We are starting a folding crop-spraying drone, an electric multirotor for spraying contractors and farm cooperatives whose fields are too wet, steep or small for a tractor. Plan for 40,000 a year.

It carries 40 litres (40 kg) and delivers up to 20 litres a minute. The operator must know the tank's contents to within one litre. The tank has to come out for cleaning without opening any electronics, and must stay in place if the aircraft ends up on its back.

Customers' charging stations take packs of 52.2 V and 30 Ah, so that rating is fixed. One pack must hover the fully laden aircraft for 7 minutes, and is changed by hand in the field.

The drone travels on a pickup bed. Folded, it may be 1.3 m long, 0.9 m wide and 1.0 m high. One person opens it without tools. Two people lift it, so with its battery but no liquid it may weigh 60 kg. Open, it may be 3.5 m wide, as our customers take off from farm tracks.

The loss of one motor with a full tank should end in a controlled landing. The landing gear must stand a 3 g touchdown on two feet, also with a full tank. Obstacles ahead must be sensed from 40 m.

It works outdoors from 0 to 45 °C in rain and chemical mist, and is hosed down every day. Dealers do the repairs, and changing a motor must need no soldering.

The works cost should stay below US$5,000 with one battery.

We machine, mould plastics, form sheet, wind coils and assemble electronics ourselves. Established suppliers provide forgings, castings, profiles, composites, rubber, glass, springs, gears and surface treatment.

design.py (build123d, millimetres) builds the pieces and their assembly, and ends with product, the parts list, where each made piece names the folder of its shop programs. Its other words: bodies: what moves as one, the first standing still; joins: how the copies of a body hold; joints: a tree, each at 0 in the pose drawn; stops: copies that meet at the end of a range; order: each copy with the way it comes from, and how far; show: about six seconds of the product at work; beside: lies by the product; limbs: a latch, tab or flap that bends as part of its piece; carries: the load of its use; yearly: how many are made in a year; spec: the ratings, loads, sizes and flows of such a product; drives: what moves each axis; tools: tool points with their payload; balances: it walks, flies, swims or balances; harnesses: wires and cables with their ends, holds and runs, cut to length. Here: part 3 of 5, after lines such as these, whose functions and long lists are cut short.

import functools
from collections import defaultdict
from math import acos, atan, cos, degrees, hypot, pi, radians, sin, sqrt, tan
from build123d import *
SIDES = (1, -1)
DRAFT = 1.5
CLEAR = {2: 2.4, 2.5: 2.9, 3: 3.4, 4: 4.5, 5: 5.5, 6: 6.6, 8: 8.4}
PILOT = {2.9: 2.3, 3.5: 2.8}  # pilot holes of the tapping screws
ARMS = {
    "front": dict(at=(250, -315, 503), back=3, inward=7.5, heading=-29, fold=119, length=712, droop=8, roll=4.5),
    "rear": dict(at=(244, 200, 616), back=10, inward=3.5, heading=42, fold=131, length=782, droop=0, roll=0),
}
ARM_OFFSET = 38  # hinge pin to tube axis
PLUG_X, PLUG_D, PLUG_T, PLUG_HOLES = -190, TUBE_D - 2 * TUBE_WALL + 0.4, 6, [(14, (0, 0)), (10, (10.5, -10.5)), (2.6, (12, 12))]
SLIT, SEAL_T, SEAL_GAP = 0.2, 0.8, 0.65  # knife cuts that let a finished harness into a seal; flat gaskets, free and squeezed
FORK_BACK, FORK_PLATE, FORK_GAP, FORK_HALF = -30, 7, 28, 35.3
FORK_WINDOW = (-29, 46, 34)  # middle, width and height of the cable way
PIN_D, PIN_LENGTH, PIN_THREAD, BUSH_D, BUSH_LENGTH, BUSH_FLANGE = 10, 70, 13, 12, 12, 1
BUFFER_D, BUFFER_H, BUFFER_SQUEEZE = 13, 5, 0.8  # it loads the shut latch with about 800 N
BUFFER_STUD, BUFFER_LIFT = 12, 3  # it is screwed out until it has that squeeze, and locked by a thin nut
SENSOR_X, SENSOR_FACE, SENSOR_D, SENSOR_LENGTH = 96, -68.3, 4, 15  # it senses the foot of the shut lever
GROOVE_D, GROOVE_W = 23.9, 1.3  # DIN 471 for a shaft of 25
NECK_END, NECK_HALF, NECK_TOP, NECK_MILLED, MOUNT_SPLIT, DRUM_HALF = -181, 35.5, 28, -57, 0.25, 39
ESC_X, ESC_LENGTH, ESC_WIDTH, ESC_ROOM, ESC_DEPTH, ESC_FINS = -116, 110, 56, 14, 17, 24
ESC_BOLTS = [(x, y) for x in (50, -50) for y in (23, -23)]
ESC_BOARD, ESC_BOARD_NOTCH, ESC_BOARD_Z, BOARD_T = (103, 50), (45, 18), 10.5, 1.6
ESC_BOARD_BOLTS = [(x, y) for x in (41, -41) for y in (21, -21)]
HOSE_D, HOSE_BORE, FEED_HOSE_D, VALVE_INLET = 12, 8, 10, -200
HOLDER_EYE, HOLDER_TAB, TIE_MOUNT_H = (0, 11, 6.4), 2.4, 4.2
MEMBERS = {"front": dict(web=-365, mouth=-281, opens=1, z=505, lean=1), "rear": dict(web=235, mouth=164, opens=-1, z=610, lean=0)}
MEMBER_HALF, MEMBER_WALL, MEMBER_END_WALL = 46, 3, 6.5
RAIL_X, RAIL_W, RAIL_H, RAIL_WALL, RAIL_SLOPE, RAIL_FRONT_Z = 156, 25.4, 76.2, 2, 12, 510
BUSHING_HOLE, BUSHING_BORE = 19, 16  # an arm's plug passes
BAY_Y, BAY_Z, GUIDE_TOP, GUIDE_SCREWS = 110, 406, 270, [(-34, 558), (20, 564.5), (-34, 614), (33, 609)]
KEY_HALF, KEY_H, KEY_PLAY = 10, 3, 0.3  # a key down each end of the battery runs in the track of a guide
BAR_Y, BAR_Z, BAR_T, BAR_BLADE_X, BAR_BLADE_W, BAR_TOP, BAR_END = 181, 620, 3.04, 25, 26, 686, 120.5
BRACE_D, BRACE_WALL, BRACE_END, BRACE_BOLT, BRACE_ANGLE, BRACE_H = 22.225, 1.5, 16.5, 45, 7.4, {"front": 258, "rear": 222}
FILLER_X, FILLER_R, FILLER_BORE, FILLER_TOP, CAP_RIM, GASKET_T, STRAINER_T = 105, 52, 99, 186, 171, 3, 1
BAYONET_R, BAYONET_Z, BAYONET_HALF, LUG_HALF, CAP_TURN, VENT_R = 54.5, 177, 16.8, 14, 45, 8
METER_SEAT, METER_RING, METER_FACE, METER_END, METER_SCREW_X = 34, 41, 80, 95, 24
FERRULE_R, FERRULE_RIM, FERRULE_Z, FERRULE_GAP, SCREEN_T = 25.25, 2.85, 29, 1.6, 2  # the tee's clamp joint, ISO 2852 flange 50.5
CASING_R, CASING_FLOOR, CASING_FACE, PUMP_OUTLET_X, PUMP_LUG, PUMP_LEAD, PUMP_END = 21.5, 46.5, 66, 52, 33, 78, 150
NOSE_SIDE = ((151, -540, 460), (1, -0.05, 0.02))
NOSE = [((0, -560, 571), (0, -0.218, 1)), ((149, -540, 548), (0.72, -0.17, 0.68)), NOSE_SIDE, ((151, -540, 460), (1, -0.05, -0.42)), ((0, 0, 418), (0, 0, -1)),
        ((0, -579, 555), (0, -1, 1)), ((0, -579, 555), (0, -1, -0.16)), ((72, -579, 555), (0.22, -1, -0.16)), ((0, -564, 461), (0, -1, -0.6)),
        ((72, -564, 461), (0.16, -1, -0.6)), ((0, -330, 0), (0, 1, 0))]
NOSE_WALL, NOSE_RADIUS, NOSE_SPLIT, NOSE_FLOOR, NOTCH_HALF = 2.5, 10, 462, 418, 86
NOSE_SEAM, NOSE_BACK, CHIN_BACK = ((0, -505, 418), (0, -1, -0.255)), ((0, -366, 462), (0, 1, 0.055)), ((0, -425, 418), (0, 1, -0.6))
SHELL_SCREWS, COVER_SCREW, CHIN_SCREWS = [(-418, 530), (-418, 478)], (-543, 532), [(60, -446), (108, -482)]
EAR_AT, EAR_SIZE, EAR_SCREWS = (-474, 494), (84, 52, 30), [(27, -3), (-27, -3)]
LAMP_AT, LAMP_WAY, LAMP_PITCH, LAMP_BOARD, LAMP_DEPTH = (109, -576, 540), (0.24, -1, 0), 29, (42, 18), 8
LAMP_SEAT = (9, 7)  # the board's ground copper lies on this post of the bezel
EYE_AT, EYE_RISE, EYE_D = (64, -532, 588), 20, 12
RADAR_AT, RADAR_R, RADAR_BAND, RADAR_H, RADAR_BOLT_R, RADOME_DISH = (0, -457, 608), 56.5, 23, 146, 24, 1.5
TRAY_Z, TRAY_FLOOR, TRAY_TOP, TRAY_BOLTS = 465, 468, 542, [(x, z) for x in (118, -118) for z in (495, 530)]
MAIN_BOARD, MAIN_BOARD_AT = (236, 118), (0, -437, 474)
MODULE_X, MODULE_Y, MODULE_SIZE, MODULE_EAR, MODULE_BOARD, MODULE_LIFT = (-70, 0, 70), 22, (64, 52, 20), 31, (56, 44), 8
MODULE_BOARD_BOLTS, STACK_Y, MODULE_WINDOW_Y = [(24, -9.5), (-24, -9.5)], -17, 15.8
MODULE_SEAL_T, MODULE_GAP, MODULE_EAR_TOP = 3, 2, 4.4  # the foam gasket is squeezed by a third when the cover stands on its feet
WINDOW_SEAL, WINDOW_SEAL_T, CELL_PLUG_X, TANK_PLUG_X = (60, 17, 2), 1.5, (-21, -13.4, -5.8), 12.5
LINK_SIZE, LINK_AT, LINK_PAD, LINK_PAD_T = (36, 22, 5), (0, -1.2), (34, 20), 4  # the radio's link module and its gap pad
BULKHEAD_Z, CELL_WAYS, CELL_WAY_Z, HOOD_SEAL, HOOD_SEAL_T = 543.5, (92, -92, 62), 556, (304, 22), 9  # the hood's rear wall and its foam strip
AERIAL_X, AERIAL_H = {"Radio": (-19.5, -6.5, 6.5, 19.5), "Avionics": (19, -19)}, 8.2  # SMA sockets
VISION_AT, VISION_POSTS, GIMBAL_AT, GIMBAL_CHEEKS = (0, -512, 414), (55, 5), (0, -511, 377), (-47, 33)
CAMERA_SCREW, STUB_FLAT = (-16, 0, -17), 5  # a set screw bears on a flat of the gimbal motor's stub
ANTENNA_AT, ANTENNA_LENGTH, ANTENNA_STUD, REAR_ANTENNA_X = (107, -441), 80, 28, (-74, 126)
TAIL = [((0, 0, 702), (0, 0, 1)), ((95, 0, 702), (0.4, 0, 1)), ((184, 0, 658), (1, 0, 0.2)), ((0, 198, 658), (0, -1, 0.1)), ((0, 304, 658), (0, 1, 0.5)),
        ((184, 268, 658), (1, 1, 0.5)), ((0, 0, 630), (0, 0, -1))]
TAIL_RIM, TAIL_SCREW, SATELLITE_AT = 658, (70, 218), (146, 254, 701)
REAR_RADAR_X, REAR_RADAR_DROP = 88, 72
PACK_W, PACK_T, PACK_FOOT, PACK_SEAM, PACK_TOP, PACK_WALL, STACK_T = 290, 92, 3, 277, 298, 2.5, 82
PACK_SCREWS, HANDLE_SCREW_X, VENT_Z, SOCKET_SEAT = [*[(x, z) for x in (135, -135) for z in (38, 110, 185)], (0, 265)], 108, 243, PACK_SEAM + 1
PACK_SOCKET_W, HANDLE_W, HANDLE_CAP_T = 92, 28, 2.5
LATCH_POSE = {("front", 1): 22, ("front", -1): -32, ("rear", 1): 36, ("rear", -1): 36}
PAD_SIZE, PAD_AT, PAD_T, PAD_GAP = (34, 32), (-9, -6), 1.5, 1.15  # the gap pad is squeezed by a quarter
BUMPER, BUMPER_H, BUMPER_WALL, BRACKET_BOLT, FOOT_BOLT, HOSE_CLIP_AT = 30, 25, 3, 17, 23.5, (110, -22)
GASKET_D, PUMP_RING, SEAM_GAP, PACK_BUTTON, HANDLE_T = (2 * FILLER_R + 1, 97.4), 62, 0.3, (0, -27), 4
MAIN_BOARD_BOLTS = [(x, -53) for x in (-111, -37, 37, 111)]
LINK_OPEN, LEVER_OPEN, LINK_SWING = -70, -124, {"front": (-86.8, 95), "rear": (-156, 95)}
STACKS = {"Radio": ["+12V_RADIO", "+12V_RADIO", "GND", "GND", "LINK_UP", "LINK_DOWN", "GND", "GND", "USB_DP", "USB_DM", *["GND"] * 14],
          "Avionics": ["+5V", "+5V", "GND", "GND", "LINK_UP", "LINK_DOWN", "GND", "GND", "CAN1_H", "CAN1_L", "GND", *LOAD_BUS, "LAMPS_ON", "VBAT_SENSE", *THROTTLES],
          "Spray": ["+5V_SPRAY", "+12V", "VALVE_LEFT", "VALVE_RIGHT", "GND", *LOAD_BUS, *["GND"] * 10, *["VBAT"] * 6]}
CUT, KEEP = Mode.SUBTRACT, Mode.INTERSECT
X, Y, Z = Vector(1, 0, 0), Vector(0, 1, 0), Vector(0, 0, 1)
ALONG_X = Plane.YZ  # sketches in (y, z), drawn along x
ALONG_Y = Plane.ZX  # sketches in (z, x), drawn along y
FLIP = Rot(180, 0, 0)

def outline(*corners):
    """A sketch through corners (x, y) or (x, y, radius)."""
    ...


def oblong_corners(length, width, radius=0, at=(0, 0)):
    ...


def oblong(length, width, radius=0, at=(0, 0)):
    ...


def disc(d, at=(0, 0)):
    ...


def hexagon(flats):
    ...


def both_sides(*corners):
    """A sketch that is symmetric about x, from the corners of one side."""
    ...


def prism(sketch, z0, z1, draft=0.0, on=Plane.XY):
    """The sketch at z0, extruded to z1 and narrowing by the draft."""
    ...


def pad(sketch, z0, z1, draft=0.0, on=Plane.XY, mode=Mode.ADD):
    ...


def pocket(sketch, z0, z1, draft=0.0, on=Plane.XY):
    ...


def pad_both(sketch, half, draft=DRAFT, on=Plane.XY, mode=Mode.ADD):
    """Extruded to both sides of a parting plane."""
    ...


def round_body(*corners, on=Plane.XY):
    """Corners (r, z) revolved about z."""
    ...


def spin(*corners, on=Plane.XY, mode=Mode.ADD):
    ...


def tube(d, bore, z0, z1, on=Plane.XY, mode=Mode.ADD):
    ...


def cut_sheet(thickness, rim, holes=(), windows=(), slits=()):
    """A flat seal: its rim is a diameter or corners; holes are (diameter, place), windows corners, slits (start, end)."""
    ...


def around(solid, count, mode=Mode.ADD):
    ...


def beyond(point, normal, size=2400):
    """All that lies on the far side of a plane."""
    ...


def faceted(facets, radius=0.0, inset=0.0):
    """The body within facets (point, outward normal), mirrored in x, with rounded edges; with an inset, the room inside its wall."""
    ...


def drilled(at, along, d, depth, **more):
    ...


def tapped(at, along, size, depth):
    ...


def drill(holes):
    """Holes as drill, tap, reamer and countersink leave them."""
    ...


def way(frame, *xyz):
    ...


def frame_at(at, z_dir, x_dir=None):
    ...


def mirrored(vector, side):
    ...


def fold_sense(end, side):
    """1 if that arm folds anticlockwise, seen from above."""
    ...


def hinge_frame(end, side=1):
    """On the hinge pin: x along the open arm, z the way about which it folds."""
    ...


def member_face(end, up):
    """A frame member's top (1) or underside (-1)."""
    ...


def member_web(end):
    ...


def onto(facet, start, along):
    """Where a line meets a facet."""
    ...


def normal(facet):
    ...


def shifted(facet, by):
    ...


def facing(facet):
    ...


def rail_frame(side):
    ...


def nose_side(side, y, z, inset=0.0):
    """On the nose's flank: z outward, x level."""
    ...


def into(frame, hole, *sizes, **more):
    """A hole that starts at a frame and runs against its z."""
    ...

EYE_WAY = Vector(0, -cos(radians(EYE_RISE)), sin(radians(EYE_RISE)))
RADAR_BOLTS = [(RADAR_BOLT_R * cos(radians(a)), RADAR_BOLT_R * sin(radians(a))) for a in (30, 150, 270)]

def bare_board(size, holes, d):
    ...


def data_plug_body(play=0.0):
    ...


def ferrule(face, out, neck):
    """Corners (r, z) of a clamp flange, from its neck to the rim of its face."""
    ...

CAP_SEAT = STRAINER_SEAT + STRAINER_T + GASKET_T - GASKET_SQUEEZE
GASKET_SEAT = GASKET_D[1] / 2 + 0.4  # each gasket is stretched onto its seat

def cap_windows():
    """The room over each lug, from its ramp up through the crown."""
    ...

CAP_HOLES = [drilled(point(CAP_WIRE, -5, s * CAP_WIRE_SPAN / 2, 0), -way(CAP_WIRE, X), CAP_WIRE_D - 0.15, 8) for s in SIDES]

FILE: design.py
def make_filler_cap(raw=False):
    """Turned clockwise, its two lugs ride up under the ribs on the tank's neck. They are formed through windows outside the seal."""
    r, rim = BAYONET_R + 0.6, CAP_RIM - CAP_SEAT
    lug = prism(oblong(2 * LUG_HALF, 20, 0, (0, 50)), -1, rim, 0.6).intersect(round_body((FILLER_R + 0.9, rim), (r + 2, rim), (r + 2, -1), (FILLER_R + 0.7, -1))).solid()
    with BuildPart() as part:
        spin((r + 0.25, rim), (r, 0), (GASKET_SEAT, 0), (GASKET_SEAT, -1.8), (GASKET_SEAT - 1.6, -1.8), (GASKET_SEAT - 1.8, 0), (VENT_R, 0), (VENT_R, 3), (r + 2.7, 3, 1.5),
             (r + 3.2, rim))
        around(lug, 2)
        add(cap_windows(), mode=CUT)
        around(prism(oblong(4, 3, 1, (r + 3.7, 0)), rim, 1, 1), 18)  # grip ribs
        for s in SIDES:
            pad(oblong(3.5, 24, 1.5, (s * 50, 0)), 3, 10, 2)
        if not raw:
            drill(CAP_HOLES)
    return part.part


def make_vent_knob():
    """Its stem snaps into the cap, and holds the valve that lets air in."""
    r = VENT_R + 0.04
    with BuildPart() as part:
        spin((6.4, -3.5), (r - 0.5, -3.5), (r + 0.4, -0.8), (r + 0.4, 0), (r, 0), (r, 3), (r + 1.2, 3), (r + 1.4, 9.5), (20, 9.5), (20.4, 4), (23, 4), (22.4, 12, 2),
             (2.8, 12), (2.7, 9.5), (6, 9.5))
        around(prism(disc(4, (23, 0)), 4, 10, 2), 10)
    return part.part


def make_vent_valve():
    with BuildPart() as part:
        spin((2.8, 9.5), (6.4, 9.5), (6.4, 7), (4, 7), (4, -4), (0, -4), (0, -2), (2.8, 4))
        for s in SIDES:
            add(beyond((s * 0.7, 0, -4), (s * 2, 0, -1)), mode=CUT)
    return part.part


def make_cap_gasket():
    with BuildPart() as part:
        tube(*GASKET_D, 0, GASKET_T)
    return part.part


def make_filler_strainer():
    with BuildPart() as part:
        spin((0, -70), (38, -70), (GASKET_SEAT, -5), (GASKET_SEAT, 0), (FILLER_R, 0), (FILLER_R, STRAINER_T), (GASKET_SEAT - 0.8, STRAINER_T), (GASKET_SEAT - 0.8, -5),
             (37.2, -69), (0, -69))
    return part.part


def pump_plane(side):
    return Plane((0, 0, 0), x_dir=-Z, z_dir=X * side)


def twin(*corners):
    """Corners (r, z) of one branch, revolved with their mirror image."""
    return round_body(*[(c[0], -c[1], *c[2:]) for c in reversed(corners) if c[1]], *corners, on=pump_plane(1))


def casing_rooms():
    return twin((9.5, 0), (10.1, CASING_FLOOR - 1), (CASING_R, CASING_FLOOR), (CASING_R + 0.2, CASING_FACE - 1), (CASING_R + 0.7, CASING_FACE), (0, CASING_FACE))


def stem_room():
    return round_body((0, 0), (8, 0), (8.4, 14), (14, FERRULE_Z - 6), (14.2, FERRULE_Z), (0, FERRULE_Z))


def make_pump_manifold():
    """The tee under the sump, with a pump casing on each branch."""
    with BuildPart() as part:
        spin((0, 0), (11, 0), (11.4, 13), *ferrule(FERRULE_Z, 1, 17.5), (0, FERRULE_Z))
        add(twin((13, CASING_FLOOR - 4.5), (CASING_R + 3.4, CASING_FLOOR - 3.6), (CASING_R + 3.4, CASING_FACE), (0, CASING_FACE)))
        for side in SIDES:
            on = pump_plane(side)
            pad(disc(13.4, (0, side * PUMP_OUTLET_X)), 18, 46, 0.6, ALONG_Y)
            for s in SIDES:
                spin((0, 50), (4, 51), (4, CASING_FACE), (0, CASING_FACE), on=on.shift_origin((0, 0, s * PUMP_LUG)))
                pad(oblong(10, 14, 0, (s * (PUMP_LUG - 5), side * (CASING_FACE - 7))), -2, 2, on=ALONG_Y)
            pad(disc(8, (0, side * METER_SCREW_X)), 11, METER_SEAT, 0.6, ALONG_Y)
            pocket(disc(PILOT[3.5] + 0.1, (0, side * METER_SCREW_X)), METER_SEAT, 15, 0.55, ALONG_Y)
        add(casing_rooms(), mode=CUT)
        add(stem_room(), mode=CUT)
        for side in SIDES:
            pocket(disc(8.6, (0, side * PUMP_OUTLET_X)), 46, 16, 0.6, ALONG_Y)
            for s in SIDES:
                pocket(disc(PILOT[3.5], (s * PUMP_LUG, 0)), CASING_FACE, CASING_FACE - 13, on=pump_plane(side))
    return part.part


def pump_flange():
    return both_sides((PUMP_LUG + 6, 5, 4), (14, 29, 8), (-14, 29, 8), (-PUMP_LUG - 6, 5, 4))


def make_pump_drive():
    """Stator, closed can and ceramic spindle."""
    with BuildPart() as part:
        spin((13, 58.5), (CASING_R - 0.1, 58.5), (CASING_R - 0.1, PUMP_RING - 1.4), (20, PUMP_RING - 1.4), (20, PUMP_RING + 1.4),
             (CASING_R - 0.1, PUMP_RING + 1.4), (CASING_R - 0.1, CASING_FACE),
             (22.5, CASING_FACE), (22.5, 134, 3), (0, 134), (0, 49), (2.5, 49), (2.5, 90), (13, 90))
        pad(pump_flange() - disc(30), CASING_FACE, CASING_FACE + 4)
        for s in SIDES:
            pocket(disc(4, (s * PUMP_LUG, 0)), CASING_FACE, CASING_FACE + 4)
    return part.part


def make_pump_rotor():
    with BuildPart() as part:
        spin((2.55, 50), (5, 50), (5, 57.5), (12.4, 57.5), (12.4, 89.9), (2.55, 89.9))
    return part.part

def make_pump_impeller():
    with BuildPart() as part:
        spin((5, 57.5), (19.5, 57.5), (19.5, 55.3), (7.4, 55.3), (7.2, 50.5), (5, 50.5))
        around(prism(oblong(11, 1.8, 0.6, (13.6, 0)), 55.3, 47.3, 1), 7)
    return part.part


def octagon(half, radius):
    return both_sides((half, half / 2, radius), (half / 2, half, radius), (-half / 2, half, radius), (-half, half / 2, radius))


def pump_cover_body():
    return prism(octagon(27.5, 6), CASING_FACE + 4, PUMP_END, 1)


def make_pump_cover():
    foot = CASING_FACE + 4
    with BuildPart() as part:
        add(pump_cover_body())
        chamfer(part.edges().group_by(Axis.Z)[-1], 1.5)
        pad(pump_flange(), foot, foot + 3, 1)
        pocket(octagon(25.3, 4), foot, PUMP_END - 2.5, 1)
        pocket(oblong(9, 10, 0, (0, 26)), foot, PUMP_LEAD + 5, 2)  # for the cable
        for s in SIDES:
            pocket(disc(4, (s * PUMP_LUG, 0)), foot, foot + 3)
    return part.part


def make_flow_meter():
    with BuildPart() as part:
        pad(oblong(28, 136, 8), METER_SEAT, METER_FACE, on=ALONG_Y)
        for s in SIDES:
            pocket(disc(4.2, (0, s * METER_SCREW_X)), METER_SEAT, METER_FACE, on=ALONG_Y)
            pocket(disc(8, (0, s * METER_SCREW_X)), METER_SEAT + 4, METER_FACE, on=ALONG_Y)
            spin((0, METER_FACE), (7, METER_FACE), (7, METER_FACE + 8), (3.7, METER_FACE + 8), (3.7, METER_END - 4), (4.3, METER_END - 3.5), (3.6, METER_END), (0, METER_END),
                 on=ALONG_Y.shift_origin((s * PUMP_OUTLET_X, 0, 0)))  # thread and barb
            pocket(disc(13.6, (0, s * PUMP_OUTLET_X)), METER_SEAT, 46.4, on=ALONG_Y)
            pocket(disc(16.1, (0, s * PUMP_OUTLET_X)), METER_RING - 1.4, METER_RING + 1.4, on=ALONG_Y)
            pocket(disc(6, (0, s * PUMP_OUTLET_X)), 46, METER_END, on=ALONG_Y)
    return part.part


def make_hose_nut():
    """It pinches the hose behind the barb of the flow meter's outlet."""
    with BuildPart() as part:
        pad(hexagon(17), METER_FACE + 1, METER_END)
        spin((0, METER_FACE), (7, METER_FACE), (7, METER_FACE + 9), (FEED_HOSE_D / 2, METER_END - 3), (FEED_HOSE_D / 2, METER_END), (0, METER_END), mode=CUT)
    return part.part


# ---------------------------------------------------------------- nose
@functools.cache
def nose_body(inset=0.0):
    return faceted(NOSE, NOSE_RADIUS, inset)


def hood_body(inset=0.0):
    """The nose with the radar's plinth and the two camera hoods."""
    (x, y, z), top = EYE_AT, RADAR_AT[2] - inset
    eye = faceted([((0, y, z), EYE_WAY), ((12, y, z), (1, -0.1, 0.15)), ((8.5, y, z + 8.5), (1, -0.2, 1)), ((0, y, z + 11), (0, -0.1, 1)), ((0, y + 50, 0), Y),
                   ((0, 0, z - 24), -Z)], 3, inset)
    plinth = round_body((0, 565), (88 - 1.3 * inset, 565), (RADAR_R + 2 - 0.6 * inset, top, 3), (0, top), on=Plane((0, RADAR_AT[1], 0)))
    return nose_body(inset).fuse(plinth, Pos(x, 0, 0) * eye, Pos(-x, 0, 0) * eye)


HOOD_TAB, HOOD_LAND = (shifted(NOSE_SIDE, -NOSE_WALL - thick) for thick in (3, 6))
LAND_END = ((0, COVER_SCREW[0] + 4.2, COVER_SCREW[1]), (0, 1, -0.02))
HOOD_HOLES = [hole for s in SIDES for hole in (
    drilled(mirrored(EYE_AT, s), -EYE_WAY, EYE_D + 0.1, 5), *[into(nose_side(s, *at), drilled, CLEAR[4], 4) for at in SHELL_SCREWS],
    into(nose_side(s, *COVER_SCREW, NOSE_WALL), drilled, PILOT[2.9], 9), into(nose_side(s, *EAR_AT) * Pos(-s * 8, 8, 0), drilled, 20, 4),
    *[into(nose_side(s, *EAR_AT) * Pos(*at), drilled, 3.2, 4) for at in EAR_SCREWS])]


def make_nose_hood(raw=False):
    with BuildPart() as part:
        add(hood_body())
        add(hood_body(NOSE_WALL), mode=CUT)
        bulkhead = nose_body(1).cut(beyond(*facing(shifted(NOSE_BACK, -NOSE_WALL))), beyond((0, 0, BULKHEAD_Z), -Z))
        add(bulkhead.cut(*[prism(oblong(9, 40, 0, (x, NOSE_BACK[0][1])), BULKHEAD_Z, CELL_WAY_Z + 4, 3) for x in CELL_WAYS]))
        add([beyond(*NOSE_SEAM), beyond(*NOSE_BACK)], mode=CUT)
        tabs = faceted(NOSE[:3], NOSE_RADIUS, NOSE_WALL).cut(beyond(*shifted(NOSE_SEAM, 15), 6000), beyond((0, -513, NOSE_SPLIT), (0, 1, -0.02), 6000))
        add(tabs.cut(faceted([HOOD_TAB])))  # the front cover is screwed to these
        add(tabs.cut(faceted([HOOD_LAND]), beyond(*LAND_END, 6000)))
        add(beyond((0, 0, NOSE_SPLIT), -Z), mode=CUT)
        for at, d in ((0, 0), 18), *[(at, CLEAR[3]) for at in RADAR_BOLTS]:
            pocket(disc(d, at), 0, -4, on=Plane(RADAR_AT))
        if not raw:
            drill(HOOD_HOLES)
    return part.part


HOOD_SEAL_Z = BULKHEAD_Z + HOOD_SEAL[1] / 2
HOOD_STRIP = dict(thickness=HOOD_SEAL_T, rim=oblong_corners(*HOOD_SEAL, 2), holes=[(3.2, (x, CELL_WAY_Z - HOOD_SEAL_Z)) for x in CELL_WAYS],
                  slits=[((x, CELL_WAY_Z - HOOD_SEAL_Z), (x, HOOD_SEAL[1] / 2 + 1)) for x in CELL_WAYS])


def make_hood_seal():
    """Squeezed between the hood's rear wall and the front member, it keeps spills out and lets the load cells' cables in."""
    return cut_sheet(**HOOD_STRIP)


def make_nose_chin():
    with BuildPart() as part:
        add(nose_body())
        add(nose_body(NOSE_WALL), mode=CUT)
        add([beyond(*NOSE_SEAM), beyond(*CHIN_BACK)], mode=CUT)
        add(beyond((0, 0, NOSE_SPLIT), Z), mode=CUT)
        pocket(oblong(2 * NOTCH_HALF, 60, 8, (0, -516)), NOSE_FLOOR, NOSE_FLOOR + 3)
        for s in SIDES:
            pocket(disc(CLEAR[6], (s * ANTENNA_AT[0], ANTENNA_AT[1])), NOSE_FLOOR, NOSE_FLOOR + 3)
            for x, y in CHIN_SCREWS:
                pad(disc(14, (s * x, y)), NOSE_FLOOR + 1, TRAY_Z, 1)
                pocket(disc(10, (s * x, y)), NOSE_FLOOR, TRAY_Z - NOSE_WALL, 1)
                pocket(disc(CLEAR[3], (s * x, y)), TRAY_Z - NOSE_WALL, TRAY_Z)
    return part.part


def cover_body(inset=0.0):
    """The nose with the lamp housings, the hollow between its cheeks and the two knuckles on its chin."""
    bumps = []
    for s in SIDES:
        housing = prism(oblong(45 - 2 * inset, 66 - 2 * inset, 19 - inset, (LAMP_AT[2], s * LAMP_AT[0])), -545, -595, 5, ALONG_Y)
        bumps.append(housing.cut(beyond(*shifted((mirrored(LAMP_AT, s), mirrored(LAMP_WAY, s)), -inset))))
        bumps.append(prism(oblong(19 - 2 * inset, 40 - 2 * inset, 5 - inset, (430, s * 109)), -520, -549 + inset, 4, ALONG_Y))
    hollow = faceted([shifted(f, inset) for f in (((0, -578, 548), (0, 1, 0.3)), ((70, -579, 555), (1, 1, 0.16)), ((0, 0, 380), -Z), ((0, -620, 0), -Y))])
    return faceted([*NOSE, (NOSE_SEAM[0], (0, -0.03, -1))], NOSE_RADIUS, inset).cut(hollow).fuse(*bumps)


COVER_HOLES = [into(nose_side(s, *COVER_SCREW), drilled, 3.2, 4) for s in SIDES]


def make_front_cover(raw=False):
    with BuildPart() as part:
        add(cover_body())
        for s in SIDES:
            # A collar round the screw's head, and a fairing ahead of the cable cover; both run back to the seam
            collar = both_sides(*[(s * x, y, r) for x, y, r in ((4, 0, 0), (4, 4, 3), (-7, 4.6, 0), (-7, 6.4, 0), (14, 8, 0))])
            pad(collar, -1, 1.5, on=Plane(nose_side(s, *COVER_SCREW)))
            fairing = outline(*[(z, s * (x - EAR_SIZE[0] / 2)) for x, z in ((0, -1), (0, 1.8), (-11, 1.8), (-20, -1))])
            pad_both(fairing, 14, 3, Plane(nose_side(s, *EAR_AT) * ALONG_Y.location))
        add(cover_body(NOSE_WALL), mode=CUT)
        add(beyond(*shifted(NOSE_SEAM, SEAM_GAP)), mode=KEEP)
        pocket(outline((400, NOTCH_HALF + 4), (441, NOTCH_HALF - 8, 8), (441, 8 - NOTCH_HALF, 8), (400, -NOTCH_HALF - 4)), -490, -570, 1, ALONG_Y)
        for s in SIDES:
            pocket(oblong(25, 49, 5, (LAMP_AT[2], s * (LAMP_AT[0] - 1))), -562, -590, 1, ALONG_Y)
            pocket(oblong(6, 26, 1, (430, s * 109)), -549, -548, on=ALONG_Y)
        if not raw:
            drill(COVER_HOLES)
    return part.part


def ear_body(inset=0.0):
    length, height, depth = EAR_SIZE
    return faceted([((0, 0, depth), Z), ((length / 2, 0, 0), (1, 0, 0.25)), ((0, height / 2, 0), (0, 1, 0.1)), ((0, -height / 2, 0), (0, -1, 0.05)),
                    ((0, height / 2, 16), (0, 1, 1)), ((0, 0, -20), -Z)], 5, inset)


def cable_cover(side):
    """The front arm's signal cable leaves the nose under it."""
    with BuildPart() as part:
        add(ear_body())
        add(ear_body(2.2), mode=CUT)
        for at in EAR_SCREWS:
            add(prism(disc(6.2, at), EAR_SIZE[2], 0, 0.6).intersect(ear_body(1)))
            pocket(disc(PILOT[2.9], at), 0, 12)
        add(beyond((0, 0, 0), -Z), mode=CUT)
        pocket(oblong(18, 18, 0, (side * EAR_SIZE[0] / 2, 10)), 0, 18, 2)
    return part.part


def make_cable_cover_left():
    return cable_cover(1)


def make_cable_cover_right():
    return cable_cover(-1)


BEZEL_HOLES = [tapped((0, 0, -LAMP_DEPTH), Z, 2.5, 5.5)]


def make_lamp_bezel(raw=False):
    """It is the lamp's heat sink: the board is screwed to its post over thermal paste, and its face stands in the downwash."""
    with BuildPart() as part:
        pad(oblong(56, 33, 14), 0, 2.5, 2)
        pad(oblong(*LAMP_SEAT, 1), -LAMP_DEPTH, 0, -2)
        for s in SIDES:
            pocket(disc(17.2, (s * LAMP_PITCH / 2, 0)), 0, 2.5, -2)
        if not raw:
            drill(BEZEL_HOLES)
    return part.part


def make_lamp_lens():
    with BuildPart() as part:
        spin((0, -4), (3.5, -4), (8.5, 0), (8.5, 2.6), (5, 3.6, 10), (0, 3.6))
    return part.part


def make_lamp_board():
    return bare_board(LAMP_BOARD, [(0, 0)], 2.7)


def make_upper_camera():
    with BuildPart() as part:
        spin((0, -12), (EYE_D / 2, -12), (EYE_D / 2, 0), (7.5, 0), (7.2, 1.6), (5, 1.6), (4.6, 0.6), (2.5, 1.6, 5), (0, 1.6))
    return part.part


def make_radar_base():
    with BuildPart() as part:
        spin((9, 0), (RADAR_R, 0), (RADAR_R - 0.4, RADAR_BAND), (RADAR_R - 2.5, RADAR_BAND), (RADAR_R - 2.6, RADAR_BAND + 3), (RADAR_R - 3.6, RADAR_BAND + 3),
             (RADAR_R - 4, 3, 1), (9, 3))
        for at in RADAR_BOLTS:
            pocket(disc(CLEAR[3], at), 0, 3)
    return part.part


def make_radome():
    foot, crown, dish = RADAR_R - 0.4, RADAR_R - 2.6, RADAR_H - RADOME_DISH
    with BuildPart() as part:
        spin((0, RADAR_H), (2.5, RADAR_H), (4, dish), (26, dish, 4), (30, RADAR_H, 4), (crown, RADAR_H, 6), (foot, RADAR_BAND),
             (foot - 2, RADAR_BAND), (crown - 2, RADAR_H - 2, 4), (30.4, RADAR_H - 2, 2), (26.4, dish - 2, 6), (0, dish - 2))
    return part.part


def make_radar_unit():
    with BuildPart() as part:
        spin((0, 3), (34, 3), (34, 26, 3), (10, 26), (10, 32), (0, 32))
        pad(oblong(88, 22, 4), 32, RADAR_H - 10)
        for at in RADAR_BOLTS:
            pocket(disc(3, at), 3, 12)
    return part.part


TRAY_HOLES = [*[tapped((x, MAIN_BOARD_AT[1] + MODULE_Y + s * MODULE_EAR, MAIN_BOARD_AT[2]), -Z, 3, 11) for x in MODULE_X for s in SIDES],
              *[tapped(Vector(MAIN_BOARD_AT) + Vector(*at), -Z, 3, 11) for at in MAIN_BOARD_BOLTS],
              *[tapped((s * x, y, TRAY_Z), Z, 3, 7.5) for x, y in CHIN_SCREWS for s in SIDES],
              *[into(nose_side(s, *at, NOSE_WALL), tapped, 4, 10) for at in SHELL_SCREWS for s in SIDES],
              *[drilled(onto(member_web("front"), (x, 0, z), Y), normal(member_web("front")), CLEAR[5], 8) for x, z in TRAY_BOLTS]]
TRAY_BACK = ((0, MEMBERS["front"]["web"] - 4, TRAY_TOP), (0, 1, -tan(radians(1))))  # inner face of the rear wall


def make_nose_tray(raw=False):
    """Bolted to the front member; it carries the boards, the shells and the cameras."""
    flank = (onto(shifted(NOSE_SIDE, -NOSE_WALL - 4), (0, -400, TRAY_TOP), X), (1, NOSE_SIDE[1][1], -0.015))
    with BuildPart() as part:
        add(faceted([shifted(NOSE_SIDE, -NOSE_WALL), facing(member_web("front")), ((0, 0, TRAY_Z), -Z), ((0, 0, TRAY_TOP), Z), ((0, -516, TRAY_Z), (0, -1, 0.03)),
                     ((110, -516, TRAY_Z), (0.6, -1, 0.03))]))
        add(faceted([flank, TRAY_BACK, ((0, 0, TRAY_FLOOR), -Z)]), mode=CUT)
        pocket(outline((-426, TRAY_TOP + 1), (-436, 486), (-500, TRAY_FLOOR + 4), (-520, TRAY_FLOOR + 4), (-520, TRAY_TOP + 1)), -170, 170, on=ALONG_X)
        pocket(oblong(156, 30, 0, (0, MEMBERS["front"]["web"])), TRAY_TOP + 1, 499, 3)  # cable way
        for hole in TRAY_HOLES:
            if hole.get("tap") == 3:
                pad(disc(8, hole["at"]), TRAY_FLOOR, MAIN_BOARD_AT[2] - (3 if hole["along"][2] > 0 else 0), 3)
        for s in SIDES:
            pocket(disc(CLEAR[3], (s * VISION_POSTS[0], VISION_AT[1] + VISION_POSTS[1])), TRAY_Z, TRAY_FLOOR)
            pocket(oblong(16, 26, 6, (s * 132, ANTENNA_AT[1])), TRAY_Z, TRAY_FLOOR)  # for the antenna cables
        pocket(oblong(70, 24, 5, (0, -514)), TRAY_Z, TRAY_FLOOR)  # for the camera cables
        if not raw:
            drill(TRAY_HOLES)
    return part.part


MAIN_BOARD_HOLES = [*[(x, MODULE_Y + s * MODULE_EAR) for x in MODULE_X for s in SIDES], *MAIN_BOARD_BOLTS]


def make_distribution_board():
    return bare_board(MAIN_BOARD, MAIN_BOARD_HOLES, 3.2)


def make_avionics_board():
    return bare_board(MODULE_BOARD, MODULE_BOARD_BOLTS, 2.7)


def make_radio_board():
    return bare_board(MODULE_BOARD, MODULE_BOARD_BOLTS, 2.7)


def make_spray_board():
    return bare_board(MODULE_BOARD, MODULE_BOARD_BOLTS, 2.7)


MODULE_HOLES = [tapped((*at, MODULE_LIFT + BOARD_T), Z, 2.5, 5.5) for at in MODULE_BOARD_BOLTS]


def make_module_cover(raw=False):
    length, width, height = MODULE_SIZE
    with BuildPart() as part:
        pad(oblong(length, width, 4), MODULE_GAP, height, DRAFT)
        pad(oblong(10, 2 * MODULE_EAR + 9, 4), MODULE_GAP, MODULE_EAR_TOP, 3)
        pocket(oblong(length - 4, width - 4, 2), 0, height - 2, DRAFT)
        for x in range(-24, 25, 6):
            pad(oblong(2.2, 30, 0.8, (x, -8)), height, height + 6, 3)
        pocket(oblong(54, 13, 2, (0, MODULE_WINDOW_Y)), height, height - 2)  # the plugs come in here
        for at in MODULE_BOARD_BOLTS:
            pad(disc(6.4, at), height - 2, MODULE_LIFT + BOARD_T, 2)
        for s in SIDES:
            pad(disc(7, (0, s * MODULE_EAR)), MODULE_GAP, 0, 3)
            pocket(disc(CLEAR[3] + 0.2, (0, s * MODULE_EAR)), MODULE_EAR_TOP, 0, 1)
        if not raw:
            drill(MODULE_HOLES)
    return part.part


MODULE_GASKET = dict(thickness=MODULE_SEAL_T, rim=oblong_corners(MODULE_SIZE[0] + 2, MODULE_SIZE[1] + 2, 5), windows=[oblong_corners(MODULE_SIZE[0] - 7, MODULE_SIZE[1] - 7, 2)])
WINDOW_SEALS = {name: dict(thickness=WINDOW_SEAL_T, rim=oblong_corners(*WINDOW_SEAL), **cuts) for name, cuts in {
    **{name: dict(holes=[(9, (x, 0)) for x in sockets]) for name, sockets in AERIAL_X.items()},
    "Spray": dict(holes=[(3.2, (x, 0)) for x in CELL_PLUG_X], slits=[((x, 0), (x, WINDOW_SEAL[1])) for x in CELL_PLUG_X],
                  windows=[oblong_corners(19.4, 9.4, 1, (TANK_PLUG_X, 0))])}.items()}


def make_module_gasket():
    return cut_sheet(**MODULE_GASKET)


def make_radio_window_seal():
    """Stuck over a module cover's window, each of these closes round the plugs."""
    return cut_sheet(**WINDOW_SEALS["Radio"])


def make_avionics_window_seal():
    return cut_sheet(**WINDOW_SEALS["Avionics"])


def make_spray_window_seal():
    return cut_sheet(**WINDOW_SEALS["Spray"])


def make_link_module():
    with BuildPart() as part:
        pad(oblong(*LINK_SIZE[:2]), 0, 1)
        pad(oblong(LINK_SIZE[0] - 1.6, LINK_SIZE[1] - 1.6, 1), 1, LINK_SIZE[2])  # screening can
    return part.part


RADIO_PAD = dict(thickness=LINK_PAD_T, rim=oblong_corners(*LINK_PAD, 2))


def make_radio_pad():
    """It leads the link module's heat into the finned cover."""
    return cut_sheet(**RADIO_PAD)


def make_stacking_connector():
    with BuildPart() as part:
        pad(oblong(len(STACKS["Radio"]) / 2 * 2.54, 5), 0, MODULE_LIFT)
    return part.part


GIMBAL_SCREWS = [(6, 22), (-6, 22)]  # along y and z from the tilt axis
GIMBAL_LUGS = [(x - s * 2.5, -s) for x, s in zip(GIMBAL_CHEEKS, (-1, 1))]  # face of each lug, and the way into it


def make_vision_unit():
    drop = Vector(GIMBAL_AT) - Vector(VISION_AT)
    with BuildPart() as part:
        add(faceted([((0, 0, 11), Z), ((0, 0, -11), -Z), ((0, -13, 0), -Y), ((0, 13, 0), Y), ((78, 0, 0), X), ((62, -13, 0), (0.5, -1, 0)), ((66, 0, 11), (1, 0, 1))], 3))
        for s in SIDES:
            pad(disc(9, (s * VISION_POSTS[0], VISION_POSTS[1])), 10, TRAY_Z - VISION_AT[2])
            pocket(disc(3, (s * VISION_POSTS[0], VISION_POSTS[1])), TRAY_Z - VISION_AT[2], TRAY_Z - VISION_AT[2] - 8)
            spin((0, -14), (6, -14), (4, -10.5), (0, -12), on=ALONG_Y.shift_origin((s * 37, 0, 0)), mode=CUT)  # lenses
            spin((0, 2), (4.5, 2), (3.5, -2), (0, -1), on=Plane((s * 69, -9.5, -2), z_dir=(s * 0.5, -1, 0)), mode=CUT)  # the stereo pair, in the corners
        pad(oblong(10, 6, 1, (-14, -8)), 10, 11.6)  # light sensor
        for x, inward in GIMBAL_LUGS:
            pad(oblong(20, 10, 1, (drop.Y, drop.Z + 23)), x, x + inward * 8, on=ALONG_X)
            for y, z in GIMBAL_SCREWS:
                pocket(disc(2.5, (drop.Y + y, drop.Z + z)), x, x + inward * 6, on=ALONG_X)
    return part.part


def make_gimbal_cheek():
    """z along the tilt axis toward the camera, y up. One holds the motor, the other the camera's trunnion."""
    with BuildPart() as part:
        spin((2.6, 0), (17, 0), (16.6, 13), (14.8, 13), (14.5, 2.5), (2.6, 2.5))
        pad(outline((11, 10), (11, 25.8, 3), (-11, 25.8, 3), (-11, 10)), 0, 2.5, 2)
        for at in (*GIMBAL_SCREWS, (9, 0), (-9, 0)):
            pocket(disc(CLEAR[2.5], at), 0, 2.5)
    return part.part


def make_gimbal_motor():
    with BuildPart() as part:
        spin((0, 2.5), (14, 2.5), (14, 14), (11, 14), (11, 23), (0, 23))
        for s in SIDES:
            pocket(disc(2.5, (s * 9, 0)), 2.5, 8)
    return part.part


def make_gimbal_rotor():
    with BuildPart() as part:
        spin((11.1, 14.1), (16, 14.1), (16, 28, 1.5), (6, 28), (6, 34), (0, 34), (0, 23.1), (11.1, 23.1))
        pocket(oblong(12, 2, 0, (0, -STUB_FLAT - 1)), 28, 34)
    return part.part


def make_gimbal_camera():
    half = -GIMBAL_CHEEKS[0] - 28
    with BuildPart() as part:
        pad(oblong(36, 34, 9), -half, half, on=ALONG_X)
        spin((0, -10), (15, -10), (14, -26), (11, -26), (9, -22), (5, -24, 8), (0, -24), on=ALONG_Y)
        pad(disc(5), half, GIMBAL_CHEEKS[1], on=ALONG_X)
        pocket(disc(12.02), -half, 6 - half, on=ALONG_X)
        pocket(disc(3, CAMERA_SCREW[:2]), CAMERA_SCREW[2], 0)
    return part.part


def make_radio_antenna():
    with BuildPart() as part:
        spin((0, ANTENNA_STUD), (3, ANTENNA_STUD), (3, 0), (6, 0), (6, -10), (5.2, -12), (4.6, -ANTENNA_LENGTH, 3), (0, -ANTENNA_LENGTH))
    return part.part


# ---------------------------------------------------------------- tail
def tail_body(inset=0.0):
    x, y, z = SATELLITE_AT
    plinths = [round_body((0, 645), (28.5 - inset, 645), (26.5 - inset, z - inset, 4 - inset), (0, z - inset), on=Plane((s * x, y, 0))) for s in SIDES]
    return faceted(TAIL, 6, inset).fuse(*plinths)


TAIL_SEAT = onto(member_face("rear", 1), (0, TAIL_SCREW[1] - 6, 0), Z).Z


def make_tail_cover():
    with BuildPart() as part:
        add(tail_body())
        add(tail_body(NOSE_WALL), mode=CUT)
        add(beyond((0, 0, TAIL_RIM), -Z), mode=CUT)
        for s in SIDES:
            at = (s * TAIL_SCREW[0], TAIL_SCREW[1])
            pad(disc(14, at), 701, TAIL_SEAT, 1)
            pocket(disc(10, at), 703, TAIL_SEAT + NOSE_WALL, 1)
            pocket(disc(4, at), TAIL_SEAT, TAIL_SEAT + NOSE_WALL)
            pocket(disc(10.5, (s * SATELLITE_AT[0], SATELLITE_AT[1])), SATELLITE_AT[2], SATELLITE_AT[2] - 3)
    return part.part


def make_satellite_antenna():
    with BuildPart() as part:
        spin((0, -10), (5, -10), (5, 0), (21.5, 0), (20, 29, 4), (0, 29))
    return part.part


BRACKET_FLANK = BRACE_D / 2 + 3.8
BRACKET_HOLES = [drilled((BRACKET_FLANK, REAR_RADAR_DROP, -BRACKET_BOLT), -X, CLEAR[4], 2 * BRACKET_FLANK)]


def make_radar_bracket(raw=False):
    """z along the rear radar, y up; its eye is threaded onto the rear brace."""
    with BuildPart() as part:
        pad(outline((44, -36, 24), (13, REAR_RADAR_DROP), (-13, REAR_RADAR_DROP), (-44, -36, 24)), 0, -12, 1)
        pocket(outline((40.6, -33.3, 21.3), (10.2, REAR_RADAR_DROP), (-10.2, REAR_RADAR_DROP), (-40.6, -33.3, 21.3)), -12, -2.5, 1)
        pad(disc(2 * BRACKET_FLANK + 0.4, (0, REAR_RADAR_DROP)), 0, -24, 0.6)
        pocket(disc(BRACE_D + 0.8, (0, REAR_RADAR_DROP)), -24, 0, 0.55)
        for at, d in ((0, 0), 18), *[(at, CLEAR[3]) for at in RADAR_BOLTS]:
            pocket(disc(d, at), 0, -2.5)
        if not raw:
            drill(BRACKET_HOLES)
    return part.part


# ---------------------------------------------------------------- battery
def battery_body():
    return prism(oblong(PACK_W, PACK_SEAM - PACK_FOOT, 4, (0, (PACK_SEAM + PACK_FOOT) / 2)), 0, PACK_T / 2, 0.6)


def lid_body():
    return prism(oblong(PACK_W, PACK_T, 4), PACK_SEAM, PACK_TOP, 1)


def make_battery_shell():
    """x across, y up, z out from the middle of the pack."""
    middle, high, face = (PACK_SEAM + PACK_FOOT) / 2, PACK_SEAM - PACK_FOOT, PACK_T / 2
    with BuildPart() as part:
        add(battery_body())
        fillet(part.edges().group_by(Axis.Z)[-1], 3)
        keys = both_sides((PACK_SEAM - 0.1, PACK_W / 2 + KEY_H), (BUMPER_H + 10, PACK_W / 2 + KEY_H), (BUMPER_H - 6, PACK_W / 2 - 1))
        pad(Rot(0, 0, 90) * keys, 0, KEY_HALF, 0.6)  # half of the key on each end
        pocket(oblong(PACK_W - 0.6, high - 40, 1, (0, middle + 16)), 0, KEY_HALF - PACK_WALL, 0.6)
        pocket(oblong(PACK_W - 2 * PACK_WALL, high - 2 * PACK_WALL, 2, (0, middle)), 0, face - PACK_WALL, 0.6)
        pocket(oblong(244, 12, 0, (0, PACK_SEAM)), 0, 22, 2)  # for the head of the cell stack
        add([prism(oblong(48, 24, 1.5, (x, VENT_Z)), face, face - PACK_WALL, 2) for x in (-96, -38.4, 38.4, 96)], mode=CUT)  # cooling windows
        add([prism(oblong(3.6, 24, 1.5, (x, VENT_Z)), face, face - 1, 2) for x in (-67.2, 67.2)], mode=CUT)  # grooves between them
        add([prism(oblong(222, 1.2, 0, (0, y)), face, face - 0.4) for y in (18, VENT_Z - 24)], mode=CUT)  # seams across the face
        add([prism(oblong(2, 125, 0, (x, 92)), face, face - 0.4) for x in range(-110, 111, 20)], mode=CUT)  # flutes
        add([prism(disc(10, at), face - 1, STACK_T / 2, 2) for at in PACK_SCREWS])
        add([prism(disc(7, at), face, face - 2) for at in PACK_SCREWS], mode=CUT)
        add([prism(disc(4, at), face, STACK_T / 2) for at in PACK_SCREWS], mode=CUT)
    return part.part


def make_battery_lid():
    with BuildPart() as part:
        add(lid_body())
        fillet(part.edges().group_by(Axis.Z)[-1], 3)
        pocket(oblong(PACK_W - 2 * PACK_WALL, PACK_T - 2 * PACK_WALL, 2), PACK_SEAM, PACK_TOP - PACK_WALL, 1)
        pocket(oblong(PACK_SOCKET_W + 4, 12, 0, (0, PACK_T / 2)), PACK_SEAM, PACK_TOP - 5, 2)  # for the socket
        for s in SIDES:
            pocket(disc(CLEAR[5], (s * HANDLE_SCREW_X, 0)), PACK_TOP, PACK_TOP - PACK_WALL)
        add([prism(oblong(3, 16, 0, (x, s * 33)), PACK_TOP, PACK_TOP - 0.6) for x in range(-105, 106, 7) for s in SIDES if abs(x) > 12], mode=CUT)  # ribbed edges
        pocket(disc(13, PACK_BUTTON), PACK_TOP, PACK_TOP - PACK_WALL)
    return part.part


def handle_underside(lift):
    foot = HANDLE_SCREW_X - 10
    return [(-foot, lift), (0, lift + 42, 190), (foot, lift)]


def make_battery_handle():
    end = HANDLE_SCREW_X + 10
    with BuildPart() as part:
        pad(outline((-end - 1, 0), *handle_underside(0), (end + 1, 0), (end + 1, HANDLE_T), *handle_underside(HANDLE_T)[::-1], (-end - 1, HANDLE_T)), -HANDLE_W, HANDLE_W, on=Plane.XZ)
        pad(oblong(2 * end, HANDLE_W, 3), 0, 50, 1, mode=KEEP)
        for s in SIDES:
            pocket(disc(CLEAR[5], (s * HANDLE_SCREW_X, 0)), HANDLE_T, 0, 1)
    return part.part


def handle_cap_body():
    return prism(oblong(26, HANDLE_W + 6, 4, (3.5, 0)), 0.2, HANDLE_T + HANDLE_CAP_T, 3)


def make_handle_cap():
    """It covers an end of the handle, and clamps it over its whole width; x points away from the grip."""
    with BuildPart() as part:
        add(handle_cap_body())
        chamfer(part.edges().group_by(Axis.Z)[-1], 1)
        pocket(oblong(36, HANDLE_W + 0.6, 2, (-4.4, 0)), 0, HANDLE_T, 1)
        pocket(disc(CLEAR[5]), HANDLE_T, HANDLE_T + HANDLE_CAP_T)
    return part.part


def make_battery_corner():
    """A rubber cap; the pack's corner lies at the origin."""
    with BuildPart() as part:
        pad(outline((-BUMPER_WALL, -BUMPER_WALL, 5), (BUMPER, -BUMPER_WALL, 1), (BUMPER, 8), (8, BUMPER), (-BUMPER_WALL, BUMPER, 1)), -BUMPER_WALL, BUMPER_H - BUMPER_WALL)
        pocket(outline((0, 0, 2), (40, 0), (40, 40), (0, 40)), 0, BUMPER_H)
    return part.part


def make_cell_stack():
    """Fourteen pouch cells between cooling plates, with the management board, its button and two terminals."""
    with BuildPart() as part:
        pad(oblong(282, STACK_T, 3), PACK_FOOT + 4, VENT_Z - 16)
        add([prism(oblong(2.4, STACK_T + 4, 0, (k * 9.6, 0)), VENT_Z - 16, VENT_Z + 16) for k in range(-12, 13)])
        pad(oblong(282, STACK_T, 3), VENT_Z + 16, PACK_SEAM - 4)
        pad(oblong(238, 40, 3), PACK_SEAM - 4, PACK_TOP - PACK_WALL)
        pad(oblong(30, 20, 2, (PACK_BUTTON[0], PACK_BUTTON[1] + 1)), PACK_SEAM + 2, PACK_TOP - 4)
        pad(disc(12, PACK_BUTTON), PACK_TOP - 4, PACK_TOP + 0.5)
        pocket(oblong(PACK_SOCKET_W + 0.4, 24, 0, (0, 12)), PACK_TOP, SOCKET_SEAT)
        for s in SIDES:
            pocket(disc(5, (s * BAR_BLADE_X, 10)), SOCKET_SEAT, SOCKET_SEAT - 10)
            pocket(disc(5, (s * HANDLE_SCREW_X, 0)), PACK_TOP, PACK_TOP - 15)
        add([prism(disc(3, (z, x)), s * STACK_T / 2, s * (STACK_T / 2 - 7), on=ALONG_Y) for x, z in PACK_SCREWS for s in SIDES], mode=CUT)
    return part.part


def make_battery_socket():
    """It reaches out over the rear member, and takes the blades of the bus bars and the data plug from below. Its sprung contacts float by 0.5."""
    slot_y, foot, back = BAR_Y - BAY_Y, MEMBERS["rear"]["z"] + MEMBER_HALF + 3 - BAY_Z, PACK_T / 2 + 1
    with BuildPart() as part:
        pad(outline((0, SOCKET_SEAT), (back, SOCKET_SEAT), (back, foot), (slot_y + 10, foot), (slot_y + 10, PACK_TOP - 6, 6), (22, PACK_TOP - 6), (20, SOCKET_SEAT + 6),
                    (0, SOCKET_SEAT + 6)), -PACK_SOCKET_W / 2, PACK_SOCKET_W / 2, on=ALONG_X)
        add(Pos(0, -BAY_Y, -BAY_Z) * data_plug_body(0.5), mode=CUT)
        for s in SIDES:
            slot = (s * BAR_BLADE_X, slot_y - BAR_T / 2)
            pocket(oblong(BAR_BLADE_W + 1.6, BAR_T, 0, slot), foot, BAR_TOP - BAY_Z + 2)
            pocket(oblong(BAR_BLADE_W + 6, BAR_T + 4.4, 0, slot), foot, foot + 4, 30)  # lead-in
            pocket(disc(CLEAR[5], (s * BAR_BLADE_X, 10)), SOCKET_SEAT, SOCKET_SEAT + 6)
    return part.part


# ---------------------------------------------------------------- standard parts
CAP_HEADS = {2.5: (4.5, 2), 3: (5.5, 2.5), 4: (7, 3), 5: (8.5, 4), 6: (10, 5)}  # ISO 4762: head, key
BUTTON_HEADS = {2.5: (4.7, 1.3, 1.5), 3: (5.7, 1.65, 2), 4: (7.6, 2.2, 2.5), 5: (9.5, 2.75, 3), 6: (10.5, 3.3, 4), 8: (14, 4.4, 5)}  # ISO 7380: head, height, key
PAN_HEADS = {2.9: (5.5, 2.41), 3.5: (6.6, 2.9)}
LOCK_NUTS = {4: (7, 3.2, 5), 5: (8, 4.7, 6.2), 6: (10, 5.2, 7), 8: (13, 6.8, 9.2)}  # ISO 10511: across flats, hexagon, height
WASHER_M8 = (16, 8.4, 1.6)  # ISO 7089


def cap_screw(d, length):
    head, key = CAP_HEADS[d]
    with BuildPart() as part:
        spin((0, -length), (0.39 * d, -length), (d / 2, 0.12 * d - length), (d / 2, 0), (head / 2, 0), (head / 2, 0.9 * d), (0.45 * head, d), (0, d))
        pocket(hexagon(key), d, 0.45 * d)
    return part.part


def set_screw(d, length):
    with BuildPart() as part:
        spin((0, -length), (d / 3, -length), (d / 2, d / 6 - length), (d / 2, -0.1 * d), (0.4 * d, 0), (0, 0))
        pocket(hexagon(d / 2), 0, -2)
    return part.part


def button_screw(d, length):
    head, high, key = BUTTON_HEADS[d]
    with BuildPart() as part:
        spin((0, -length), (0.39 * d, -length), (d / 2, 0.1 * d - length), (d / 2, 0), (head / 2, 0), (head / 2, 0.15 * high), (0.42 * head, 0.55 * high),
             (0.25 * head, high), (0, high))
        pocket(hexagon(key), high, 0.35 * high)
    return part.part

def tapping_screw(d, length):
    head, high = PAN_HEADS[d]
    with BuildPart() as part:
        spin((0, -length), (0.1 * d, -length), (d / 2, 0.8 * d - length), (d / 2, 0), (head / 2, 0), (head / 2, 0.58 * high), (0.33 * head, high), (0, high))
        for size in ((0.5 * head, 0.12 * head), (0.12 * head, 0.5 * head)):
            pocket(oblong(*size), high, 0.46 * high)
    return part.part


def lock_nut(d):
    flats, body, high = LOCK_NUTS[d]
    with BuildPart() as part:
        pad(hexagon(flats), 0, body)
        pad(disc(0.94 * flats), body, high, 18)
        pocket(disc(d), 0, high)
    return part.part


def thin_nut(d, flats, high):
    with BuildPart() as part:
        pad(hexagon(flats), 0, high)
        pocket(disc(d), 0, high)
    return part.part


def ring(d, bore, length):
    with BuildPart() as part:
        tube(d, bore, 0, length)
    return part.part


def dowel_pin(d, length):
    r = d / 2
    with BuildPart() as part:
        spin((0, 0), (r - 0.25, 0), (r, 0.8), (r, length - 0.8), (r - 0.25, length), (0, length))
    return part.part


def make_lock_sensor():
    with BuildPart() as part:
        pad(disc(SENSOR_D), 0, -SENSOR_LENGTH)
    return part.part


def make_arm_buffer():
    with BuildPart() as part:
        spin((0, -BUFFER_STUD), (2, -BUFFER_STUD), (2, 0), (BUFFER_D / 2, 0), (BUFFER_D / 2, BUFFER_H, 0.5), (0, BUFFER_H))
    return part.part


def make_cable_bushing():
    r, under = BUSHING_HOLE / 2, -MEMBER_WALL - 0.1
    with BuildPart() as part:
        spin((BUSHING_BORE / 2, 1.5, 1), (r + 1.2, 1.5, 0.6), (r + 1.2, 0), (r, 0), (r, under), (r + 0.6, under), (r - 0.3, -7), (BUSHING_BORE / 2, -7, 0.6))
        around(prism(oblong(6, 1.5, 0, (r, 0)), -7, -0.5), 4, CUT)
    return part.part


def make_circlip():
    """DIN 471, 25 x 1.2."""
    with BuildPart() as part:
        pad(disc(GROOVE_D + 4.8, (0, 0.6)), 0, 1.2)
        pad(oblong(12.2, 6, 1.5, (0, -12.4)), 0, 1.2)
        pocket(disc(GROOVE_D), 0, 1.2)
        pocket(oblong(4.2, 10, 0, (0, -13)), 0, 1.2)
        for s in SIDES:
            pocket(disc(2, (s * 4.1, -13.4)), 0, 1.2)
    return part.part


def make_hinge_bush():
    with BuildPart() as part:
        spin((PIN_D / 2, BUSH_FLANGE), (9, BUSH_FLANGE), (9, 0), (BUSH_D / 2, 0), (BUSH_D / 2, 1.8 - BUSH_LENGTH), (BUSH_D / 2 - 0.45, 1 - BUSH_LENGTH),
             (PIN_D / 2, 1 - BUSH_LENGTH))
    return part.part


def make_hinge_bolt():
    r, shoulder, tip = PIN_D / 2 - 0.015, -PIN_LENGTH, -PIN_LENGTH - PIN_THREAD
    with BuildPart() as part:
        spin((0, 4), (7.4, 4), (8, 3.4), (8, 0), (r, 0), (r, shoulder + 0.4), (r - 0.4, shoulder), (4, shoulder), (4, tip + 0.6), (3.4, tip), (0, tip))
        pocket(hexagon(5), 4, 0.5)
    return part.part


def make_tie_mount():
    """The cable lies along x."""
    with BuildPart() as part:
        pad(oblong(13, 13, 1.5), 0, 1.2)
        pad(oblong(7, 6, 0.5), 1.2, TIE_MOUNT_H)
        pocket(oblong(4, 8), 1.2, TIE_MOUNT_H - 1.2)
    return part.part


def make_hose_holder():
    """A P-clip; the hose lies along x."""
    eye = Plane(HOLDER_EYE, z_dir=X)
    with BuildPart() as part:
        pad(oblong(10, HOLDER_EYE[1] + 5, 0, (0, HOLDER_EYE[1] / 2 - 2.5)), 0, HOLDER_TAB)
        pad(disc(2 * HOLDER_EYE[2] - 0.2), -5, 5, on=eye)
        pocket(disc(FEED_HOSE_D), -5, 5, on=eye)
        pocket(disc(4), 0, HOLDER_TAB)
    return part.part


def o_ring(bore, cord):
    with BuildPart() as part:
        Torus((bore + cord) / 2, cord / 2)
    return part.part


# ---------------------------------------------------------------- putting it together
PLACES, BODIES = defaultdict(list), defaultdict(list, frame=[])
JOINS, JOINTS, STOPS, DRIVES, LIMBS, BESIDE = [], [], [], [], [], []
NAMED, MOUNTS = {}, {}  # copies that the wiring refers to


class Bench:
    """Notes where each copy lies, which body it belongs to, and the order in which it goes in."""

    def __init__(self, body):
        self.body, self.steps, self.copies = body, [], []

    def put(self, piece, places, came=None, travel=60, body=None, together=False, **words):
        """Puts in one copy, or a list of them, from the way 'came'."""
        names = []
        for place in places if isinstance(places, list) else [places]:
            PLACES[piece].append(place)
            names.append(f"{piece}-{len(PLACES[piece])}")
        BODIES[body or self.body] += names
        self.copies += names
        if together:
            self.steps[-1]["put"] += names
        else:
            self.steps.append({"put": list(names), **({"from": list(came), "travel": travel} if came is not None else {}), **words})
        return names if isinstance(places, list) else names[0]

    def screw(self, piece, places, travel=45, body=None):
        """Screws and nuts come in along their own axis."""
        return self.put(piece, places, way(places[0] if isinstance(places, list) else places, Z), travel, body)

    def fit(self, name, bench, came=None, travel=100, **words):
        """Puts in what was built on another bench."""
        self.copies += bench.copies
        self.steps += [{"group": name, "steps": bench.steps}, {"put": ["@" + name], **({"from": list(came), "travel": travel} if came is not None else {}), **words}]


def join(kind, one, *others):
    JOINS.extend([one, other, kind] for other in others)


def hinge(name, on, frame, **words):
    JOINTS.append({"name": name, "type": "hinge", "on": on, "moves": name, "at": list(frame.position), "axis": list(way(frame, Z)), **words})


def stick_mount(bench, name, on, facet, near, along, by="glue"):
    """A tie mount on a flat face, as near as may be to a point."""
    out = normal(facet)
    at = frame_at(onto(facet, near, out) - out * 0.02 * (by == "weld"), out, Vector(along) - out * Vector(along).dot(out))
    MOUNTS[name] = bench.put("Tie mount" if by == "glue" else "Weld-on tie mount", at, out, 10), at
    join(by, on, MOUNTS[name][0])


HAND = {1: "left", -1: "right"}
UNFOLDED = {f"{end} {HAND[side]} arm": -ARMS[end]["fold"] for end in ARMS for side in SIDES}
UNLATCHED = {f"{end} {HAND[side]} link": LINK_OPEN - LATCH_POSE[end, side] for end in ARMS for side in SIDES}
REAR_OPEN = {joint: angle for joint, angle in UNFOLDED.items() if joint.startswith("rear")}
TURNED_AWAY = {f"rear {HAND[side]} lower rotor": side * 90 for side in SIDES}  # its folded blades leave the front arm's way
OPENED = {**UNLATCHED, **REAR_OPEN, **TURNED_AWAY, **UNFOLDED}
SPREAD, SPINS = {}, {}


def root_frame(end, side):
    return hinge_frame(end, side) * Rot(0, 0, ARMS[end]["fold"]) * Rot(0, side * ARMS[end]["droop"], 0)


def pod_frame(end, side):
    return root_frame(end, side) * Pos(ARMS[end]["length"], -ARM_OFFSET, 0) * Rot(90 - 90 * fold_sense(end, side) + side * ARMS[end]["roll"], 0, 0)


def grommet_frame(end, side):
    return hinge_frame(end, side) * frame_at((FORK_BACK, FORK_WINDOW[0], 0), X, Y * fold_sense(end, side))


def plug_frame(end, side):
    return pod_frame(end, side) * Pos(PLUG_X, 0, 0) * ALONG_X.location


def holder_frame(side):
    return rail_frame(side) * frame_at((side * RAIL_W / 2, *HOSE_CLIP_AT), X * side, Vector(0, 4, 1) * side)


def guide_frame(side):
    return frame_at((side * RAIL_X, BAY_Y, BAY_Z), -X * side, -Y * side)


def controller_frame(end, side, up):
    """The controller on the pod's +y side drives the upper motor."""
    return pod_frame(end, side) * frame_at((ESC_X, up * (NECK_HALF + SEAL_GAP), 0), Y * up, X)


def build_controller(arm, name, case_at):
    bench, inward = Bench(arm.body), -way(case_at, Z)
    case = bench.put("Controller case", case_at)
    join("glue", case, bench.put("Thermal pad", case_at * Pos(*PAD_AT, ESC_BOARD_Z), inward))
    NAMED[name + " board"] = bench.put("Controller board", case_at * Pos(0, 0, ESC_BOARD_Z) * FLIP, inward)
    bench.screw("Screw M2.5x6, nylon patch", [case_at * Pos(*at, ESC_BOARD_Z - BOARD_T) * FLIP for at in ESC_BOARD_BOLTS])
    lens_at = case_at * Pos(-ESC_LENGTH / 2, 0, 0) * Rot(0, DRAFT - 90, 0) * Pos(ESC_FINS / 2 + 0.5, 0, 0)
    join("glue", case, bench.put("Arm lamp lens", lens_at, way(lens_at, Z)))
    arm.put("Controller gasket", case_at * Pos(0, 0, -(SEAL_T + SEAL_GAP) / 2), -inward)
    arm.fit(name + " controller", bench, -inward)
    arm.screw("Screw M3x25, nylon patch", [case_at * Pos(*at, ESC_DEPTH) for at in ESC_BOLTS])
